**Background**

Parents move a child of about 18 months to 5 years from a cot into an adult bed, and the child can roll out. They need a bed safety rail that guards one side of the bed. It must drop out of the way when an adult makes the bed or sits on its edge. It is a low-priced family product, so cost matters at every piece.

**Goals**

- Guard at least 800 mm of the bed's side.
- Stand at least 150 mm above a mattress 200 mm thick.
- Hold an outward push of 180 N anywhere along the top edge or on the cover, without opening, bending for good or leaving the bed.
- Lock by itself when raised. Opening takes two separate actions at the same time, at no more than 50 N each.
- Let air through, and let an adult see the child.
- The cover comes off for washing with common hand tools.
- Pack down to no more than 120 mm thick for storage.

**Constraints**

- Volume: 60,000 a year.
- Overall length no more than 1,000 mm; mass no more than 2.5 kg.
- The bed has a wooden slatted base without a raised side board. The slats lie at least 400 mm above the floor, and the lowered rail must stay clear of the floor.
- The slats may take 4 mm wood screws. Nothing else on the bed may be changed.
- The rail may reach no more than 400 mm under the mattress, so that two fit back to back under a 900 mm mattress.
- Use is in a dry bedroom, with daily lowering and raising.

The designer's answer:

**What a push at the top does**

The mattress sets the height. The top must stand 350 mm above the tube that the mattress lies on, yet hang less than 400 mm below the slats. I put the top tube's centre 353 mm above the hinge axis, and the axis 28 mm above the slats. With its seam the top stands 377 mm above the base tube, and hangs 337 mm below the slats.

The worst load is 180 N at the top, over one hinge. About the hinge axis that is 180 × 0.353 = 64 N·m. I size the hinge and tubes as if one side took it all.

**Swing or slide**

A panel that slides down needs guides about as long as its travel, some 350 mm hanging beside the bed. They would not store within 120 mm. A hinged panel needs only two low forks, so the panel swings outward through 180 degrees. Off the bed it folds the other way by 81.5 degrees, and the rail is then about 96 mm thick.

**Holding on to the bed**

The base is a U of tube between mattress and slats, reaching 333 mm behind the hinge axis. The mattress alone would hold it only to an estimated 50 to 125 N, so it is screwed down.

Each slanted leg has two 4.5 mm holes, and one 4 mm screw goes through whichever meets a slat. The push stands 381 mm above the slats, and the front holes lie 190 mm behind the bed's edge. Each screw is pulled with 180 × 381 / 190 / 2 = 180 N, or up to twice that when the push is at one end. The slanted corners save about 160 mm of tube against square ones.

**One tube diameter**

Frame and base are 16 mm tube in S355 steel, which yields at 355 MPa. With the whole push on one leg, a base tube with a 1.2 mm wall would see 180 × 373 / 192 = 349 MPa and have almost no margin. So its wall is 1.5 mm, which costs 0.13 kg and brings it down to 180 × 373 / 227 = 296 MPa. The frame is bent less, 180 × 325 / 192 = 305 MPa at the collar, and keeps a 1.2 mm wall. A 20 × 1.5 mm tube for both would add 0.6 kg and take the rail to 2.7 kg, over the limit.

All bends have a 50 mm radius, about three diameters, so one bending tool serves both pieces. The tubes are cut, bent, pierced and powder coated. Holes and sleeves leave room for the coat.

**The bar is the axle**

The cover needs a lower edge, and the panel needs an axle. One 10 mm steel bar does both: it passes through both forks and both frame ends, and the cover's lower edge loops round it. A lower tube welded into the frame would need separate pivots, and would trap the cover.

The wall is 2.5 mm, so the bore is 5 mm, the tapping size for M6. Stock M6 × 12 screws and washers only keep the bar in place. Each washer clamps on the bar's end, 0.3 mm clear of the fork.

**A lock that does not spread its fork**

A single lock in the middle would open with one action. I put one at each hinge, 860 mm apart, and either must hold the panel alone.

Each lock is a collar that slides on the upright and drops into the fork's two cheeks. A round collar in round seats would press on sloping walls, and push each cheek sideways with at least three quarters of the force it carries. So the collar has two square teeth, 12.7 mm wide and 9 mm tall, in square notches. The notches' rims have a lead-in 1 mm wide and about as deep. Below it the flanks meet, on average 28 mm above the axle, so the worst push puts 64 / 0.028 = 2.3 kN on one collar, 1.1 kN on each tooth.

The flanks lean 4 degrees, too little for a push to lift the collar against friction. The collar lands on a shoulder while the teeth still have 0.3 mm of play, so the spring cannot wedge them.

**Pinching it open**

A thumb grip is riveted to the upright above the collar. Thumb and finger span 29.5 mm over the two flanges and close them by 13 mm, which lifts the teeth 2 mm clear of the cheeks. Two keys on the grip keep the collar from turning, and stop it before the spring is solid.

The spring is 1.3 mm wire round the tube, at about 1.17 N/mm. It is squeezed by 10.5 mm when locked and 23.5 mm when lifted, so it gives 12 N and 28 N.

**Moulded hinge pieces**

Forks, grips and collars are needed at 120,000 a year each. A pressed steel fork would need a socket welded on. Injection moulding in PA6-GF30 forms cheeks, notches and socket in one shot, and repays its tools at this volume. It asks for ribs instead of thick cheeks, and for draft. The socket's six ribs have none, so that they guide the base tube over its whole 45.5 mm. The collars are moulded in the stronger PA6-GF50, for the sake of their teeth.

**The cover**

Two panels of knitted polyester mesh are to let air and sight through. They are die cut, sewn together flat, and bound at every raw edge with bought 10 mm tape. Corner cut-outs leave the locks free.

**Order of assembly**

1. Push the forks onto the base tube and rivet them.
2. Sew the cover, gather it and draw it over the frame.
3. Put spring and grip into each collar, slide the set onto the frame's end, grip first, and rivet the grip. All four rivets are the same 4 × 24 mm semi-tubular type.
4. Stand the frame in the forks, thread the bar through forks, frame and cover, and fit washers and screws.

**Check against the brief**

- Guarded length: met, 884 mm over the cover against 800. Its corner cut-outs end below the top of a 200 mm mattress.
- Height above a 200 mm mattress: met, 177 mm. Above about 225 mm of mattress it falls short of 150.
- Push of 180 N: to be tested. If one leg takes everything, the frame sees 305 MPa and the base tube 296, and both yield at 355. I estimate up to 95 MPa at the root of a collar's tooth. Damp PA6-GF30 bears about 100 MPa and would leave little, so the collars are PA6-GF50, which bears about 140. A push low on the cover lands on the bar, which I estimate to yield at about 250 N in its middle; a person of more than 25 kg standing there bends it, so the label must forbid that. Without wood screws this target is missed, so two of 4 × 30 mm must be packed with every rail; the model doesn't list them yet. They reach about 14 mm into the slats, and trials must show that each holds 360 N there. The forks' stress has still to be worked out.
- Self-locking: to be tested.
- Two actions: to be tested. Both collars must be up before the panel swings. But if the panel leans to the end of its play, it stands 9 × 33 / 353 = 0.8 mm off at the cheeks' rims. A collar that is let go could catch there, and then one more action would open the rail. So the rims have a lead-in 1 mm wide, and trials must show that the collar drops in every time. An older child may also span both locks; trials must show whether the springs need stiffening, with the hand force kept within 50 N.
- Hand force: to be tested; I estimate 40 N with friction.
- Air and sight: not shown; the mesh's openings must be specified, and a sample tried in two layers.
- Washing: met, with two 4 mm hex keys, because the bar turns freely and its far screw must be held. Collars and springs are then loose, and must be kept from children. A catch on each grip must hold them on the frame. Its shape has still to be worked out, so that it snaps in at assembly and leaves the collar its 13 mm stroke.
- Storage: met, 96 of 120 mm.
- Overall length: met, 896 of 1,000 mm, over the screw heads.
- Mass: met, about 2.1 of 2.5 kg.
- Floor clearance: met, 337 mm below the slats, which lie at least 400 mm up.
- Reach: met, 333 of 400 mm, from the hinge axis.
- Changes to the bed: met, only two 4 mm wood screws in the slats.
- Daily use in a dry bedroom: not shown. From 18 months to 5 years it makes about 1,300 cycles, and a life test must cover the wear of teeth, notches and pivots.
- Cost: not costed; every piece must be priced at 60,000 rails a year before release.

Some weaknesses stay:

- The locked panel has an estimated 9 mm of play each way at the top. A closer collar bore must be tried on coated tubes.
- If the collars are let go, their drag can stop the lowered panel at about 140 degrees, until a light push takes it down. The cheeks' feet must be reshaped so that it falls all the way.
- The forks hold the panel 40 to 50 mm from the slats' edge, so the mattress must be pushed up against it. A child can be trapped in the gap, and two rails always leave one. The forks must be reshaped to sit on the slats, with the panel at the mattress, and the heights worked out again.
- A gap of more than 39 mm between slats can miss both holes of a leg. The rail must then be shifted along the bed.
- The slot between the cheeks is open in front, so a child's fingers must be kept away while the panel swings. Since the upright swings through it, a guard that turns with the upright must fill it up to the notches, and the reshaped forks must make room for that guard. The label must warn of the notches; its print isn't in the model yet.

The model that follows doesn't have the reshaped forks, the guards or the catches on the grips yet. Without them a child's safety at the gap, at the slot and during washing is missed, and I won't release the rail until all are in and the trials are done.

design.py (build123d, millimetres) builds the pieces and their assembly, and ends with product, the parts list, where each made piece names the folder of its shop programs. Its other words: bodies: what moves as one, the first standing still; joins: how the copies of a body hold; joints: a tree, each at 0 in the pose drawn; after: joints that move first; holds_by: the pair that keeps a setting, or hand, or load; stops: copies that meet at the end of a range; springs: their two ends; order: each copy with the way it comes from, and how far; show: about six seconds of the product at work; stands: false if it is held, hung or bolted down; mounted: what a wall, door or bench holds; set: formed after fitting; along: threaded on before the wire is fixed; carries: the load of its use; yearly: how many are made in a year; spec: the ratings, loads, sizes and flows of such a product; turn: leaves its place by turning.

FILE: design.py
"""Fold-down bed safety rail, 90 cm: a mesh panel on two pinch-to-release hinges, on a base that lies under the mattress."""
from functools import cache
from math import cos, radians, sin, tan

from build123d import *


# Layout. The hinge axis stands PIVOT_Z high; all other heights are measured from it.
PIVOT_Z = 35
HINGE_X = 430
TUBE_D, BAR_D = 16, 10
TUBE_WALL, BASE_WALL, BAR_WALL = 1.2, 1.5, 2.5  # for 180 N on the top tube or on the mesh; one leg of the base may take it all
BEND_R = 50
FRAME_TOP = 353
FRAME_TAIL = 9
BASE_DROP, BASE_LEG, BASE_REACH, BASE_SLANT = 20, 160, 325, 45
FIXING_D, FIXING_RUNS = 4.5, (125, 180)  # along each slant, where it is bent least; a 4 mm wood screw goes through one into a slat
PLAY, SLIDE_PLAY, END_PLAY = 0.4, 0.6, 0.3  # tube in a sleeve, collar on the tube with room for its powder coat, fork behind its washer
DRAFT = 0.6
SLOPE = tan(radians(DRAFT))

# Hinge fork
FORK_W, FORK_GAP = 33, 16.4
CHEEK_H, CHEEK_W, CHEEK_END_W = 70, 43, 28
CHEEK_TOP_R, CHEEK_FOOT_R = 13, 19
RIM, RIB, POCKET_DEPTH = 3.5, 2, 5
RIB_HEIGHTS = (23, 11, -19)
RING_BORE, RING_D, RING_DEPTH = 14, 19, 3.5
SOCKET_D, SOCKET_FLOOR, SOCKET_MOUTH = 24, 11.5, 58
SOCKET_RIBS, SOCKET_RIB_W = 6, 3  # they take up the bore's draft, and leave the tube room for its powder coat
GUSSET_END, GUSSET_T = 48, 3.2  # each cheek runs on along the socket
GUSSET_FOOT, GUSSET_TOP, GUSSET_ROOT = -10, 34, 21  # foot and top from the socket's axis; the root is a full height, centred on it
BASE_END = SOCKET_FLOOR + 1  # the rivet sets the tube's depth
SOCKET_RIVET_Y = 30  # across the tube, on its neutral axis
WEB_T, WEB_H = 3, 18

# Lock. Two teeth on the collar's foot drop into a notch in each cheek. Their flanks stand square to the push, so it can't spread the cheeks
SEAT_Z, SEAT_R = 33, 14.4
TOOTH_Z, NOTCH_R, NOTCH_WALL = 24, 14.1, 2.2
NOTCH_W, FLANK = 13, 4  # width at the teeth's tips, degrees; the flanks are too steep for a push to lift the collar
TOOTH_PLAY = 0.3  # the collar lands on its shoulder with its teeth free, so that they can't wedge
TOOTH_ROOT_R = 0.6
LEAD_IN = 1  # at the notches' rims, wider than the locked panel can lean there
TIP_ROOM = 1  # under the teeth
CORING_Z, CORING_R = RIB_HEIGHTS[1] + RIB / 2, 12.5  # under the notch

# Thumb grip and lock collar
FLANGE_R, FLANGE_TIP_R, FLANGE_REACH, FLANGE_T = 16.5, 11, 37, 3.5
GRIP_D, GRIP_FLANGE_Z, GRIP_TOP, GRIP_RIVET_Z = 22, 91, 109, 102
GRIP_FOOT = 63
KEY_W, KEY_R = 3, 12.5
COLLAR_D, COLLAR_FLANGE_Z, COLLAR_TOP = 28.5, 65, 69
CORE_ARC, CORE_W, CORE_DEPTH = 30, 1.8, 10
RIDGES, RIDGE_PITCH, RIDGE_W, RIDGE_H = 3, 5, 1.8, 1.6
STROKE = 13  # it lifts the teeth 2 clear of the cheeks
SPRING_D, SPRING_WIRE, SPRING_FREE, SPRING_COILS = 20.5, 1.3, 37, 3.5  # 12 N locked, 28 N lifted
SPRING_Z = TOOTH_Z + CORE_DEPTH + 2.5
SPRING_FITTED = GRIP_FOOT - SPRING_Z

# Fastenings
RIVET_D, RIVET_L, RIVET_HOLE, RIVET_GRIP, RIVET_HEAD_D, RIVET_HEAD_H, RIVET_SPOT = 4, 24, 4.3, 21, 7, 2, 7.6
RIVET_BORE, RIVET_BORE_L, RIVET_ROLL_H = 2.8, 3, 0.8  # the hollow end is rolled over
PIVOT_HOLE, FRAME_HOLE = BAR_D + 0.2, BAR_D + 0.3  # the bar is the axle; the frame's holes leave room for their coat
BAR_END = HINGE_X + FORK_W / 2 - RING_DEPTH + END_PLAY  # each screw clamps its washer to the bar's end, clear of the fork
THREAD_D, THREAD_PITCH, THREAD_L, TAP_DEPTH = 6, 1, 12, 15  # M6
SCREW_HEAD_D, SCREW_HEAD_H, SCREW_KEY, SCREW_KEY_DEPTH = 10.5, 3.3, 4, 2.1  # ISO 7380
WASHER_BORE, WASHER_D, WASHER_T = 6.4, 12, 1.6  # ISO 7089

# Cover. Two mesh panels are sewn together flat, and every raw edge lies in a folded tape
CLOTH_T = 0.5
TAPE_W = 10  # as folded
TAPE_LAP = TAPE_W - CLOTH_T
WRAP_R = TUBE_D / 2 + 0.05
COVER_FOOT = GRIP_TOP + 1
CORNER_X, CORNER_Z = HINGE_X - BEND_R, FRAME_TOP - BEND_R
# The bound seam round the frame lies over on the tube, toward the bed
SEAM_R, SEAM_HEIGHT = 5, WRAP_R + 4 * CLOTH_T
SEAM_TAPE_T, SEAM_LIP = 3.2, 3.5  # its tape has turned-in edges, and the upper one reaches further
SEAM_START = SEAM_R - WRAP_R
SEAM_EDGE = SEAM_START + TAPE_W
TABS, TAB_GAP = 3, 0.6  # a panel's margin is notched into tabs at each top corner
TAB_ANGLE = 90 / (TABS + 1)
# The bound seam under the bar leans toward the bed
HEM_TOP, HEM_R, HEM_LEAN, HEM_L, HEM_END = -6, 1.6, 40, 2.5 + TAPE_LAP, 373
HEM_WAY = (sin(radians(HEM_LEAN)), -cos(radians(HEM_LEAN)))
# A panel's inner face, as (y, z, radius) from the top tube down to the bar
FRONT_DRAPE = ((-WRAP_R, -1, 7),)
BACK_DRAPE = ((WRAP_R, 106, 6), (17, 94, 10), (17, 59, 40), (6.5, -2, 5))  # it passes behind the flanges
# A panel's cut-out at the hinge, as (x, z, radius) from the bar up
FRONT_CUT = ((380, COVER_FOOT, 48),)
BACK_CUT = ((398, 20, 60), (421, 66, 40), (421, COVER_FOOT, 3))
FRONT, BACK = (-1, FRONT_DRAPE, FRONT_CUT), (1, BACK_DRAPE, BACK_CUT)
LABEL_W, LABEL_H, LABEL_R, LABEL_X, LABEL_Z = 92, 40, 4, 291, 29

FOLD_OUT, FOLD_IN = 180, -81.5  # hanging beside the bed, and folded for storage
ON_BASE = (Align.CENTER, Align.CENTER, Align.MIN)
SLANT_X = HINGE_X - (BASE_REACH - BASE_LEG) * tan(radians(BASE_SLANT))
FRAME_PATH = [(-HINGE_X, 0, -FRAME_TAIL), (-HINGE_X, 0, FRAME_TOP), (HINGE_X, 0, FRAME_TOP), (HINGE_X, 0, -FRAME_TAIL)]
BASE_PATH = [(-HINGE_X, BASE_END, 0), (-HINGE_X, BASE_LEG, 0), (-SLANT_X, BASE_REACH, 0),
             (SLANT_X, BASE_REACH, 0), (HINGE_X, BASE_LEG, 0), (HINGE_X, BASE_END, 0)]


def bent_tube(path, wall=TUBE_WALL):
    with BuildPart() as tube:
        with BuildLine():
            FilletPolyline(path, radius=BEND_R)
        with BuildSketch(Plane(path[0], z_dir=Vector(path[1]) - Vector(path[0]))):
            Circle(TUBE_D / 2)
            Circle(TUBE_D / 2 - wall, mode=Mode.SUBTRACT)
        sweep()
    return tube.part


def make_top_frame():
    with BuildPart() as frame:
        add(bent_tube(FRAME_PATH))
        with BuildSketch(Plane.YZ):
            Circle(FRAME_HOLE / 2)
            with Locations((0, GRIP_RIVET_Z)):
                Circle(RIVET_HOLE / 2)
        extrude(amount=HINGE_X + TUBE_D, both=True, mode=Mode.SUBTRACT)
    return frame.part


def make_base_tube():
    with BuildPart() as base:
        add(bent_tube(BASE_PATH, BASE_WALL))
        with Locations(Pos(Y=SOCKET_RIVET_Y) * Rot(Y=90)):
            Hole(RIVET_HOLE / 2)
        with Locations([Pos(way * HINGE_X, BASE_LEG) * Rot(Z=way * BASE_SLANT) * Pos(Y=run) for run in FIXING_RUNS for way in (-1, 1)]):
            Hole(FIXING_D / 2)
    return base.part


def make_bottom_bar():
    with BuildPart() as bar:
        with BuildSketch(Plane.YZ):
            Circle(BAR_D / 2)
            Circle(BAR_D / 2 - BAR_WALL, mode=Mode.SUBTRACT)
        extrude(amount=BAR_END, both=True)
        with Locations(Rot(Y=90), Rot(Y=-90)), Locations((0, 0, BAR_END)):
            Hole(THREAD_D / 2, TAP_DEPTH)
    return bar.part


def rivet_seat(length=TUBE_D):
    """Half of a rivet's hole along Z, with the flat for its head."""
    with BuildPart() as seat:
        Cylinder(RIVET_HOLE / 2, RIVET_GRIP / 2, align=ON_BASE)
        with Locations((0, 0, RIVET_GRIP / 2)):
            Cylinder(RIVET_SPOT / 2, length - RIVET_GRIP / 2, align=ON_BASE)
    return seat.part


def tooth_outline(width, foot, top):
    """The flanks of a tooth or a notch, seen along the hinge axis."""
    low, high = (width / 2 + (z - TOOTH_Z) * tan(radians(FLANK)) for z in (foot, top))
    with BuildSketch() as outline:
        Polygon((low, foot), (high, top), (-high, top), (-low, foot), align=None)
    return outline.sketch


def fork_slot():
    """The room between the cheeks, drafted up and down from the socket's axis, with the collar's seat and the notches."""
    near, far = FORK_GAP / 2, FORK_GAP / 2 + CHEEK_H * SLOPE
    with BuildPart() as slot:
        for z, r in ((TOOTH_Z - TIP_ROOM, NOTCH_R), (CORING_Z, CORING_R)):
            with BuildSketch(Plane.XY.offset(z).rotated((0, 0, 90))):
                Circle(r)
            extrude(amount=CHEEK_H / 2, taper=-DRAFT)
        with BuildSketch(Plane.YZ) as notch:
            add(tooth_outline(NOTCH_W, CORING_Z, CHEEK_H))
            fillet(notch.vertices().group_by(Axis.Y)[0], 5)
            vee = SEAT_Z - NOTCH_W / 2 - (SEAT_Z - TOOTH_Z) * tan(radians(FLANK)) - LEAD_IN  # its sides make the lead-in
            Polygon((0, vee), (NOTCH_R, vee + NOTCH_R), (-NOTCH_R, vee + NOTCH_R), align=None)
        extrude(amount=FORK_W, both=True, mode=Mode.INTERSECT)
        with BuildSketch(Plane.XY.offset(SEAT_Z).rotated((0, 0, 90))):
            Circle(SEAT_R)
        extrude(amount=CHEEK_H / 4, taper=-DRAFT)
        with BuildSketch(Plane.XZ):
            with Locations((0, -BASE_DROP)):
                Polygon((near, 0), (far, CHEEK_H), (-far, CHEEK_H), (-near, 0), (-far, -CHEEK_H), (far, -CHEEK_H), align=None)
        extrude(amount=SOCKET_MOUTH, both=True)
    return slot.part


def socket_bore(end=SOCKET_MOUTH):
    floor = Plane((0, SOCKET_FLOOR, -BASE_DROP), x_dir=(1, 0, 0), z_dir=(0, 1, 0))
    with BuildPart() as bore:
        with BuildSketch(floor.rotated((0, 90, 0))):
            Circle((TUBE_D + PLAY) / 2)
        extrude(amount=end - SOCKET_FLOOR, taper=-DRAFT)
        with BuildSketch(floor):
            with PolarLocations(TUBE_D / 2, SOCKET_RIBS):
                Rectangle(SOCKET_RIB_W, SOCKET_RIB_W)
            Circle((TUBE_D + PLAY) / 2, mode=Mode.SUBTRACT)
        extrude(amount=SOCKET_MOUTH - SOCKET_FLOOR, mode=Mode.SUBTRACT)
    return bore.part


def make_hinge_fork():
    face = Plane.YZ.offset(FORK_W / 2)
    with BuildSketch() as oval:
        with BuildLine():
            side = ThreePointArc((CHEEK_END_W / 2, -CHEEK_H / 2), (CHEEK_W / 2, 0), (CHEEK_END_W / 2, CHEEK_H / 2))
            mirror(about=Plane.YZ)
            for end in (side @ 0, side @ 1):
                Line(end, (-end.X, end.Y))
        make_face()
        fillet(oval.vertices().group_by(Axis.Y)[-1], CHEEK_TOP_R)
        fillet(oval.vertices().group_by(Axis.Y)[0], CHEEK_FOOT_R)
    with BuildPart() as pockets:  # they leave the rim, the ribs, the ring and the back of the notch
        with BuildSketch(face):
            add(oval.sketch)
            offset(amount=-RIM)
            with Locations([(0, z) for z in RIB_HEIGHTS]):
                Rectangle(CHEEK_W, RIB, mode=Mode.SUBTRACT)
        extrude(amount=-POCKET_DEPTH, taper=1)
        with BuildSketch(face):
            Circle(RING_D / 2)
        extrude(amount=-POCKET_DEPTH, taper=-1, mode=Mode.SUBTRACT)
        for z, r in ((RIB_HEIGHTS[0], NOTCH_R), (0, CORING_R)):
            with Locations((0, 0, z)):
                Cylinder(r + NOTCH_WALL, CHEEK_H, rotation=(0, 0, 90), align=ON_BASE, mode=Mode.SUBTRACT)
        with BuildSketch(face):
            Circle(RING_BORE / 2)
        extrude(amount=-RING_DEPTH, taper=1)
    root = Pos(Z=-BASE_DROP) * Box(FORK_W, 2 * SOCKET_MOUTH, GUSSET_ROOT)  # it fills the crease between gusset and socket
    with BuildPart() as gusset:
        with BuildSketch(Plane.YZ), Locations((0, -BASE_DROP)):
            Polygon((BASE_END, GUSSET_FOOT), (GUSSET_END, -TUBE_D / 2), (GUSSET_END, TUBE_D / 2), (BASE_END, GUSSET_TOP), align=None)
        extrude(amount=FORK_GAP / 2 + GUSSET_T, taper=DRAFT)
        add(fork_slot() - root, mode=Mode.SUBTRACT)
    with BuildPart() as fork:
        with BuildSketch(Plane.YZ):
            add(oval.sketch)
        extrude(amount=FORK_W / 2, taper=DRAFT)
        fillet(fork.faces().sort_by(Axis.X)[-1].edges(), 1)
        add(pockets.part, mode=Mode.SUBTRACT)
        add(fork_slot(), mode=Mode.SUBTRACT)
        add(gusset.part)
        mirror(about=Plane.YZ)
        with Locations(Rot(Y=90)):
            Hole(PIVOT_HOLE / 2)
        # The web joins the cheeks to the base tube's socket, and stops the lowered panel
        with BuildSketch(Plane.XY.offset(-BASE_DROP)), Locations((0, TUBE_D / 2)):
            Rectangle(FORK_GAP + WEB_T, WEB_T, align=(Align.CENTER, Align.MIN))
        extrude(amount=WEB_H / 2, both=True, taper=DRAFT)
        with BuildSketch(Plane.XY.offset(-BASE_DROP)) as wall:
            with Locations((0, SOCKET_FLOOR - WEB_T)):
                Rectangle(SOCKET_D / 2, SOCKET_MOUTH - SOCKET_FLOOR + WEB_T, align=Align.MIN)
            chamfer(wall.vertices().group_by(Axis.X)[-1].sort_by(Axis.Y)[0], WEB_T)  # the frame's tail swings past here
            fillet(wall.vertices().group_by(Axis.X)[-1].sort_by(Axis.Y)[-1], 1)
        revolve(axis=Axis((0, 0, -BASE_DROP), (0, 1, 0)))
        add(socket_bore(), mode=Mode.SUBTRACT)
        with Locations((0, SOCKET_RIVET_Y, -BASE_DROP)), Locations(Rot(Y=90), Rot(Y=-90)):
            add(rivet_seat(), mode=Mode.SUBTRACT)
    return fork.part


def egg(root_r, tip_r, reach):
    """The outline of a finger flange, which points along X."""
    sine = (root_r - tip_r) / (reach - tip_r)
    normal = Vector(sine, (1 - sine**2) ** 0.5)
    a, b = normal * root_r, normal * tip_r + (reach - tip_r, 0)
    with BuildSketch() as outline:
        with BuildLine():
            Line(a, b)
            mirror(about=Plane.XZ)
            ThreePointArc(a, (-root_r, 0), (a.X, -a.Y))
            ThreePointArc(b, (reach, 0), (b.X, -b.Y))
        make_face()
    return outline.sketch


def flanged_sleeve(d, foot, flange_z, top):
    with BuildPart() as sleeve:
        with BuildSketch(Plane.XY.offset(flange_z)):
            add(egg(FLANGE_R, FLANGE_TIP_R, FLANGE_REACH))
        extrude(amount=FLANGE_T / 2, both=True)
        fillet(sleeve.edges().filter_by(Plane.XY), 1.2)
        for end in (foot, top):
            with BuildSketch(Plane.XY.offset(flange_z)):
                Circle(d / 2)
            extrude(amount=end - flange_z, taper=DRAFT)
            fillet(sleeve.edges(Select.NEW), 0.8)
    return sleeve.part


def grip_bore():
    with BuildPart() as bore:
        for end in (GRIP_FOOT, GRIP_TOP):
            with BuildSketch(Plane.XY.offset(GRIP_FLANGE_Z)):
                Circle((TUBE_D + PLAY) / 2)
            extrude(amount=end - GRIP_FLANGE_Z, taper=-DRAFT)
    return bore.part


def make_thumb_grip():
    with BuildPart() as grip:
        add(flanged_sleeve(GRIP_D, GRIP_FOOT, GRIP_FLANGE_Z, GRIP_TOP))
        for end in (GRIP_FOOT, GRIP_TOP):
            with BuildSketch(Plane.XY.offset(GRIP_FLANGE_Z)):  # two keys guide the collar
                Rectangle(KEY_W, 2 * KEY_R)
            extrude(amount=end - GRIP_FLANGE_Z, taper=DRAFT)
        add(grip_bore(), mode=Mode.SUBTRACT)
        with Locations((0, 0, GRIP_RIVET_Z)), Locations(Rot(Y=90), Rot(Y=-90)):
            add(rivet_seat(), mode=Mode.SUBTRACT)
    return grip.part


def make_lock_collar():
    key_stop = GRIP_FOOT - STROKE
    with BuildPart() as rebates:  # they leave a tooth at each side, and a skirt that passes between the cheeks
        with BuildSketch(Plane.XY.offset(TOOTH_Z)), GridLocations(TUBE_D + COLLAR_D, 0, 2, 1):
            Rectangle(COLLAR_D, COLLAR_D)
        extrude(amount=SEAT_Z - TOOTH_Z, taper=DRAFT)
        with BuildSketch(Plane.YZ):
            add(tooth_outline(NOTCH_W - TOOTH_PLAY, TOOTH_Z, SPRING_Z))
        extrude(amount=COLLAR_D, both=True, mode=Mode.SUBTRACT)
        fillet(rebates.edges().filter_by(Plane.XY, reverse=True).sort_by_distance((0, 0, TOOTH_Z))[:4], TOOTH_ROOT_R)
    with BuildPart() as collar:
        add(flanged_sleeve(COLLAR_D, TOOTH_Z, COLLAR_FLANGE_Z, COLLAR_TOP))
        chamfer(collar.edges().sort_by(Axis.Z)[0], 0.5)
        add(rebates.part, mode=Mode.SUBTRACT)
        with BuildSketch(Plane.XY.offset(COLLAR_FLANGE_Z + FLANGE_T / 2)):  # nested ridges on the flange
            for i in range(RIDGES):
                ridge = (COLLAR_D / 2 - 1 - 3 * i, FLANGE_TIP_R - 2 - 2.5 * i, FLANGE_REACH - 2 - RIDGE_PITCH * i)
                add(egg(*ridge))
                add(egg(*(size - RIDGE_W for size in ridge)), mode=Mode.SUBTRACT)
        extrude(amount=RIDGE_H)
        with BuildSketch(Plane.XY.offset(SPRING_Z)):  # room for the spring and the grip
            Circle(GRIP_D / 2 - 0.2)
        extrude(amount=COLLAR_TOP - SPRING_Z, taper=-DRAFT, mode=Mode.SUBTRACT)
        with BuildSketch(Plane.XY.offset(key_stop)):  # keyways, whose ends stop the stroke
            Rectangle(KEY_W, 2 * KEY_R)
        extrude(amount=COLLAR_TOP - key_stop, taper=-DRAFT, mode=Mode.SUBTRACT)
        with BuildSketch(Plane.XY.offset(SPRING_Z)):
            Circle((TUBE_D + SLIDE_PLAY) / 2)
        extrude(amount=TOOTH_Z - SPRING_Z, taper=-DRAFT, mode=Mode.SUBTRACT)
        with BuildSketch(Plane.XY.offset(TOOTH_Z)), PolarLocations(0, 4):  # teeth and skirt are cored
            SlotArc(CenterArc((0, 0), (TUBE_D + COLLAR_D) / 4, -CORE_ARC / 2, CORE_ARC), CORE_W)
        extrude(amount=CORE_DEPTH, taper=DRAFT, mode=Mode.SUBTRACT)
    return collar.part


def make_lock_spring():
    with BuildPart() as spring:
        with BuildSketch():
            Circle(SPRING_D / 2)
            Circle(SPRING_D / 2 - SPRING_WIRE, mode=Mode.SUBTRACT)
        extrude(amount=SPRING_FITTED)
    return spring.part


def make_pivot_screw():
    with BuildPart() as screw:
        Cylinder(SCREW_HEAD_D / 2, SCREW_HEAD_H, align=ON_BASE)
        fillet(screw.edges().sort_by(Axis.Z)[-1], 2.8)
        with BuildSketch():
            Circle(THREAD_D / 2)
        extrude(amount=-THREAD_L)
        with BuildSketch(Plane.XY.offset(SCREW_HEAD_H)):
            RegularPolygon(SCREW_KEY / 2, 6, major_radius=False)
        extrude(amount=-SCREW_KEY_DEPTH, mode=Mode.SUBTRACT)
    return screw.part


def make_pivot_washer():
    with BuildPart() as washer:
        Cylinder(WASHER_D / 2, WASHER_T, align=ON_BASE)
        Hole(WASHER_BORE / 2)
    return washer.part


def make_rivet():
    """Semi-tubular, as set: its end rolls over without upsetting the shank in the tube."""
    shank, head, bore = RIVET_D / 2, RIVET_HEAD_D / 2, RIVET_BORE / 2
    with BuildPart() as rivet:
        with BuildSketch(Plane.XZ):
            with BuildLine():
                Polyline((head, 0), (shank, 0), (shank, -RIVET_GRIP), (head, -RIVET_GRIP))
                ThreePointArc((head, -RIVET_GRIP), ((head + bore) / 2, -RIVET_GRIP - RIVET_ROLL_H), (bore, -RIVET_GRIP))
                Polyline((bore, -RIVET_GRIP), (bore, RIVET_BORE_L - RIVET_GRIP), (0, RIVET_BORE_L - RIVET_GRIP), (0, RIVET_HEAD_H))
                TangentArc((0, RIVET_HEAD_H), (head, 0), tangent=(1, 0))
            make_face()
        revolve()
    return rivet.part


def drape_line(panel):
    """A panel's section, from the top tube round the bar to the bottom seam's edge."""
    way, drape, _ = panel
    corners = [*drape, (0, HEM_TOP, HEM_R)]
    edge = (HEM_L * HEM_WAY[0], HEM_TOP + HEM_L * HEM_WAY[1])
    with BuildLine() as line:
        FilletPolyline((way * WRAP_R, FRAME_TOP), *(c[:2] for c in corners), edge, radius=[c[2] for c in corners])
    return line.wire()


def cut_out(panel, grow):
    """The corner that a panel leaves free at the right hinge."""
    cut, far = panel[2], HINGE_X + BEND_R
    with BuildSketch() as corner:
        with BuildLine():
            FilletPolyline((HEM_END, HEM_TOP), *(c[:2] for c in cut), (far, COVER_FOOT), radius=[c[2] for c in cut])
            Polyline((far, COVER_FOOT), (far, -BEND_R), (HEM_END, -BEND_R), (HEM_END, HEM_TOP))
        make_face()
        if grow:
            offset(amount=grow)
    return corner.sketch


def wrap_line(panel):
    """A panel's section round the right upright, from its face to the edge of its seam allowance."""
    y, height = panel[0] * WRAP_R, SEAM_HEIGHT if panel is FRONT else WRAP_R
    with BuildLine() as line:
        FilletPolyline((-TUBE_D / 4, y), (height, y), (height, SEAM_EDGE if panel is FRONT else SEAM_START), radius=SEAM_R)
        if panel is BACK:  # it passes under the seam, and doubles back into it
            TangentArc((WRAP_R, SEAM_START), (SEAM_HEIGHT, SEAM_START), tangent=(0, -1))
            Line((SEAM_HEIGHT, SEAM_START), (SEAM_HEIGHT, SEAM_EDGE))
    return line.wire()

def margins(panel):
    """The side's margin, the corner's tabs and the top's margin, as (angle about the corner, from, to along the tube)."""
    fold = wrap_line(panel).order_edges()[1] @ 0
    half = (BEND_R + fold.X) * tan(radians(TAB_ANGLE / 2)) - TAB_GAP / 2
    return [(0, COVER_FOOT - CORNER_Z, half), *((n * TAB_ANGLE, -half, half) for n in range(1, TABS + 1)), (90, -half, CORNER_X)]


def ply(panel, line, t):
    """The cloth on a section line, t thick outward."""
    return Face(line.offset_2d(abs(t), side=Side.LEFT if panel[0] * t > 0 else Side.RIGHT))


def half_face(panel, t):
    """The right half of a panel inside the frame."""
    with BuildPart() as face:
        with BuildSketch(Plane.YZ):
            add(ply(panel, drape_line(panel), t))
        extrude(amount=HINGE_X, dir=(1, 0, 0))
        fillet(face.edges().filter_by(Axis.Y).group_by(Axis.Z)[-1].sort_by(Axis.X)[-1], BEND_R)
    return face.part


@cache
def mesh_panel(panel):
    with BuildPart() as mesh:
        add(half_face(panel, CLOTH_T))
        for angle, start, end in margins(panel):
            with BuildSketch(Pos(CORNER_X, 0, CORNER_Z) * Rot(Y=-angle) * Pos(BEND_R, 0, start)):
                add(ply(panel, wrap_line(panel), CLOTH_T))
            extrude(amount=end - start)
        with BuildSketch(Plane.XZ):
            add(cut_out(panel, CLOTH_T))
        extrude(amount=BEND_R, both=True, mode=Mode.SUBTRACT)
        mirror(about=Plane.YZ)
    return mesh.part

def corner_binding(panel, left):
    """Folded round a cut-out's edge, from seam to seam. The inner ply is left off where upright and bar squeeze it"""
    to_seam = Wire(wrap_line(panel).order_edges()[:2])
    with BuildPart() as tape:
        add(half_face(panel, -CLOTH_T))
        Box(2 * HINGE_X - TUBE_D, 3 * TUBE_D, FRAME_TOP, align=ON_BASE, mode=Mode.INTERSECT)
        add(half_face(panel, 2 * CLOTH_T))
        with BuildSketch(Pos(HINGE_X, 0, COVER_FOOT)):
            add(ply(panel, to_seam, 2 * CLOTH_T))
        extrude(amount=TAPE_W)
        with BuildSketch(Plane.XZ):
            add(cut_out(panel, TAPE_W))
            add(cut_out(panel, 0), mode=Mode.SUBTRACT)
            split(bisect_by=Plane.XZ.offset(-HEM_TOP), keep=Keep.BOTTOM)
        extrude(amount=BEND_R, both=True, mode=Mode.INTERSECT)
        add(mesh_panel(panel), mode=Mode.SUBTRACT)
        if left:
            mirror(about=Plane.YZ, mode=Mode.REPLACE)
    return tape.part


def make_front_mesh():
    return mesh_panel(FRONT)


def make_back_mesh():
    return mesh_panel(BACK)


def make_front_binding_left():
    return corner_binding(FRONT, left=True)


def make_front_binding_right():
    return corner_binding(FRONT, left=False)


def make_back_binding_left():
    return corner_binding(BACK, left=True)


def make_back_binding_right():
    return corner_binding(BACK, left=False)


def make_edge_binding():
    """Folded round both panels' allowances, along the outside of the frame."""
    with BuildPart() as tape:
        with BuildLine(Plane.XZ):
            FilletPolyline((HINGE_X, COVER_FOOT), (HINGE_X, FRAME_TOP), (-HINGE_X, FRAME_TOP), (-HINGE_X, COVER_FOOT), radius=BEND_R)
        with BuildSketch(Pos(HINGE_X + SEAM_HEIGHT - 2 * CLOTH_T, SEAM_EDGE - TAPE_LAP, COVER_FOOT)) as section:
            Rectangle(SEAM_TAPE_T, TAPE_W + CLOTH_T, align=Align.MIN)
            fillet(section.vertices().group_by(Axis.Y)[-1], 2 * CLOTH_T)
            Polygon((4 * CLOTH_T, 0), (4 * CLOTH_T, -SEAM_LIP), (SEAM_TAPE_T - CLOTH_T, -SEAM_LIP), (SEAM_TAPE_T, 0), align=None)
        sweep()
        add([mesh_panel(FRONT), mesh_panel(BACK)], mode=Mode.SUBTRACT)
    return tape.part


def make_bottom_binding():
    """Folded round both panels' allowances under the bar."""
    with BuildPart() as tape:
        with BuildSketch(Plane.YZ):
            with Locations((0, TAPE_LAP)):
                SlotCenterToCenter(2 * TAPE_LAP, 4 * CLOTH_T, rotation=90)
                SlotCenterToCenter(2 * TAPE_LAP, 2 * CLOTH_T, rotation=90, mode=Mode.SUBTRACT)
            Rectangle(TAPE_W, 2 * TAPE_LAP, mode=Mode.INTERSECT)
        extrude(amount=HEM_END, both=True)
    return tape.part


def make_label():
    with BuildPart() as label:
        with BuildSketch():
            RectangleRounded(LABEL_W, LABEL_H, LABEL_R)
        extrude(amount=CLOTH_T)
    return label.part


if __name__ == "__main__":
    axis = Pos(Z=PIVOT_Z)
    forks = [axis * Pos(X=x) for x in (-HINGE_X, HINGE_X)]
    bar_ends = [axis * Rot(Y=turn) * Pos(Z=BAR_END) for turn in (-90, 90)]
    uprights = [forks[0], forks[1] * Rot(Z=180)]
    head_out = Pos(X=-RIVET_GRIP / 2) * Rot(Y=-90)
    fork, grip, collar, spring = make_hinge_fork(), make_thumb_grip(), make_lock_collar(), make_lock_spring()
    washer, screw, rivet = make_pivot_washer(), make_pivot_screw(), make_rivet()
    assembly = Compound(children=[
        axis * Pos(Z=-BASE_DROP) * make_base_tube(),  # Base tube-1
        *[at * fork for at in forks],  # Hinge fork
        *[Pos(0, SOCKET_RIVET_Y, -BASE_DROP) * at * head_out * rivet for at in uprights],  # Rivet
        axis * make_top_frame(),  # Top frame-1
        *[at * grip for at in uprights],  # Thumb grip
        *[Pos(Z=GRIP_RIVET_Z) * at * head_out * rivet for at in uprights],  # Rivet
        *[at * Pos(Z=SPRING_Z) * spring for at in uprights],  # Lock spring
        *[at * collar for at in uprights],  # Lock collar
        axis * make_bottom_bar(),  # Bottom bar-1
        *[at * washer for at in bar_ends],  # Pivot washer
        *[at * Pos(Z=WASHER_T) * screw for at in bar_ends],  # Pivot screw
        axis * make_front_mesh(),  # Front mesh-1
        axis * make_back_mesh(),  # Back mesh-1
        axis * make_front_binding_left(),  # Front binding left-1
        axis * make_front_binding_right(),  # Front binding right-1
        axis * make_back_binding_left(),  # Back binding left-1
        axis * make_back_binding_right(),  # Back binding right-1
        axis * make_edge_binding(),  # Edge binding-1
        axis * Pos(Z=HEM_TOP) * Rot(X=HEM_LEAN) * Pos(Z=-HEM_L) * make_bottom_binding(),  # Bottom binding-1
        axis * Pos(LABEL_X, -WRAP_R - CLOTH_T, LABEL_Z) * Rot(X=90) * make_label(),  # Label-1
    ])


def made(name, material, finish, **more):
    return {name: {"folder": name.lower().replace(" ", "_"), "material": material, "finish": finish, **more}}


def tape(name, length):
    """Cut from the roll, and folded round the mesh by the sewing machine's binder."""
    return {name: {"bought": f"polyester bias binding, {TAPE_W} mm folded, cut to {length} mm", "material": "fabric", "finish": TAPE}}


def pair(name):
    return [f"{name}-1", f"{name}-2"]


GREY, TAPE, MESH = "#8d9194 plastic", "#8c8791 fabric", "#e8e8f0 clear mesh fabric"
RATED_PUSH, FULL_PINCH = 180, 150  # newtons
SIDES = ((1, "left", -1), (2, "right", 1))
FRONT_TAPES, BACK_TAPES = ([f"{face} binding {side}-1" for side in ("left", "right")] for face in ("Front", "Back"))
COVER = ["Front mesh-1", "Back mesh-1", *FRONT_TAPES, *BACK_TAPES, "Edge binding-1", "Bottom binding-1", "Label-1"]
LIFTED, LOCKED = ({"left lock": lift, "right lock": lift} for lift in (STROKE, 0))

product = {
    "name": "Fold-down bed safety rail, 90 cm",
    "yearly": 60000,
    "pieces": {
        **made("Base tube", "structural steel S355", "#6b6e70 paint"),
        **made("Top frame", "structural steel S355", "#b9bcc2 paint"),
        **made("Bottom bar", "structural steel S355", "zinc steel",
               threads=[{"male": False, "d": THREAD_D, "pitch": THREAD_PITCH, "from": [way * BAR_END, 0, 0], "to": [way * (BAR_END - TAP_DEPTH), 0, 0]}
                        for _, _, way in SIDES]),
        **made("Hinge fork", "PA6-GF30", GREY),
        **made("Thumb grip", "PA6-GF30", GREY),
        **made("Lock collar", "PA6-GF50", GREY),
        **made("Lock spring", "spring steel", "steel"),
        **made("Front mesh", "fabric", MESH),
        **made("Back mesh", "fabric", MESH),
        **made("Label", "fabric", "#ffffff fabric"),
        **tape("Front binding left", 170),
        **tape("Front binding right", 170),
        **tape("Back binding left", 170),
        **tape("Back binding right", 170),
        **tape("Edge binding", 1340),
        **tape("Bottom binding", 2 * HEM_END),
        "Pivot screw": {"bought": f"ISO7380 M{THREAD_D}x{THREAD_L}", "finish": "zinc steel"},
        "Pivot washer": {"bought": f"ISO7089 M{THREAD_D}"},
        "Rivet": {"bought": f"semi-tubular rivet {RIVET_D}x{RIVET_L}", "material": "cold-heading steel C10C", "finish": "zinc steel", "set": True},
    },
    "bodies": {
        "base": ["Base tube-1"],
        "panel": ["Top frame-1", *pair("Thumb grip"), "Rivet-3", "Rivet-4", "Bottom bar-1", *pair("Pivot washer"), *pair("Pivot screw"), *COVER],
        **{f"{side} collar": [f"Lock collar-{n}", f"Lock spring-{n}"] for n, side, _ in SIDES},
    },
    "joins": [
        *[[f"Rivet-{n}", copy, "stake"] for n, copy in enumerate([*pair("Hinge fork"), *pair("Thumb grip")], 1)],
        *[[copy, "Front mesh-1", "sew"] for copy in (*FRONT_TAPES, "Label-1", "Back mesh-1", "Edge binding-1", "Bottom binding-1")],
        *[[copy, "Back mesh-1", "sew"] for copy in (*BACK_TAPES, "Edge binding-1", "Bottom binding-1")],
    ],
    "joints": [
        {"name": "fold", "type": "hinge", "on": "base", "moves": "panel", "at": [0, 0, PIVOT_Z], "axis": [1, 0, 0],
         "range": [FOLD_IN, FOLD_OUT], "after": LIFTED, "holds_by": ["Lock collar-1", "Hinge fork-1"]},  # the right pair holds too
        *[{"name": f"{side} lock", "type": "slide", "on": "panel", "moves": f"{side} collar",
           "at": [way * HINGE_X, 0, PIVOT_Z + TOOTH_Z], "axis": [0, 0, 1], "range": [0, STROKE]} for _, side, way in SIDES],
    ],
    "stops": [
        {"joint": "fold", "at": FOLD_OUT, "between": ["Top frame-1", "Hinge fork-1"]},
        {"joint": "fold", "at": FOLD_IN, "between": ["Lock collar-1", "Hinge fork-1"]},
        *[{"joint": f"{side} lock", "at": at, "between": [f"Lock collar-{n}", f"{other}-{n}"]}
          for n, side, _ in SIDES for at, other in ((0, "Hinge fork"), (STROKE, "Thumb grip"))],
    ],
    "springs": [{"copy": f"Lock spring-{n}", "from": [f"{side} collar", [way * HINGE_X, 0, PIVOT_Z + SPRING_Z]],
                 "to": ["panel", [way * HINGE_X, 0, PIVOT_Z + GRIP_FOOT]]} for n, side, way in SIDES],
    "order": [
        {"put": ["Base tube-1"]},
        {"put": pair("Hinge fork"), "from": [0, -1, 0], "travel": 70},
        *[{"put": [f"Rivet-{n}"], "from": [way, 0, 0], "travel": 40} for n, _, way in SIDES],
        {"group": "cover", "steps": [
            {"put": ["Front mesh-1"]},
            {"put": ["Label-1"], "from": [0, -1, 0], "travel": 30},
            {"put": FRONT_TAPES, "from": [0, 0, -1], "travel": 150},
            {"put": ["Back mesh-1"], "from": [0, 1, 0], "travel": 30},
            {"put": BACK_TAPES, "from": [0, 0, -1], "travel": 150},
            {"put": ["Edge binding-1"], "from": [0, 1, 0], "travel": 30},
            {"put": ["Bottom binding-1"], "from": [0, *HEM_WAY], "travel": 20}]},
        *[{"group": f"{side} lock", "steps": [
            {"put": [f"Lock collar-{n}"]},
            *[{"put": [f"{name}-{n}"], "from": [0, 0, 1], "travel": 50} for name in ("Lock spring", "Thumb grip")]]} for n, side, _ in SIDES],
        {"group": "panel", "steps": [
            {"put": ["@cover"]},
            {"put": ["Top frame-1"], "along": "Front mesh-1"},  # the gathered cover is a sleeve from one cut-out to the other
            *[{"put": [f"@{side} lock"], "from": [0, 0, -1], "travel": 140,  # the flanges pass the back mesh facing forward
               "turn": {"at": [way * HINGE_X, 0, PIVOT_Z], "axis": [0, 0, 1], "angle": way * 90}} for _, side, way in SIDES],
            *[{"put": [f"Rivet-{n + 2}"], "from": [way, 0, 0], "travel": 40} for n, _, way in SIDES]]},
        {"put": ["@panel"], "from": [0, 0, 1], "travel": 80},
        {"put": ["Bottom bar-1"], "from": [1, 0, 0], "travel": 2 * BAR_END + FORK_W},  # with one screw out it slides back, and frees the cover for washing
        *[{"put": [f"Pivot {name}-{n}"], "from": [way, 0, 0], "travel": 30} for n, _, way in SIDES for name in ("washer", "screw")],
    ],
    "show": [
        {"move": LIFTED, "seconds": 0.8},
        {"move": {"fold": FOLD_OUT}, "seconds": 2.3},
        {"move": {"fold": 0}, "seconds": 2.3},
        {"move": LOCKED, "seconds": 0.6},
    ],
    "carries": [{"on": ["Top frame-1"], "newtons": RATED_PUSH, "way": [0, -1, 0]}],
    "stands": False,
    "mounted": ["Base tube-1"],  # under the mattress, screwed to the bed's slats through its fixing holes
    "spec": {"size": [900, None, 400], "grams": 2100,
             "loads": [{"on": "Back mesh-1", "newtons": RATED_PUSH, "way": [0, -1, 0]}, {"joint": "left lock", "newtons": FULL_PINCH}]},
}
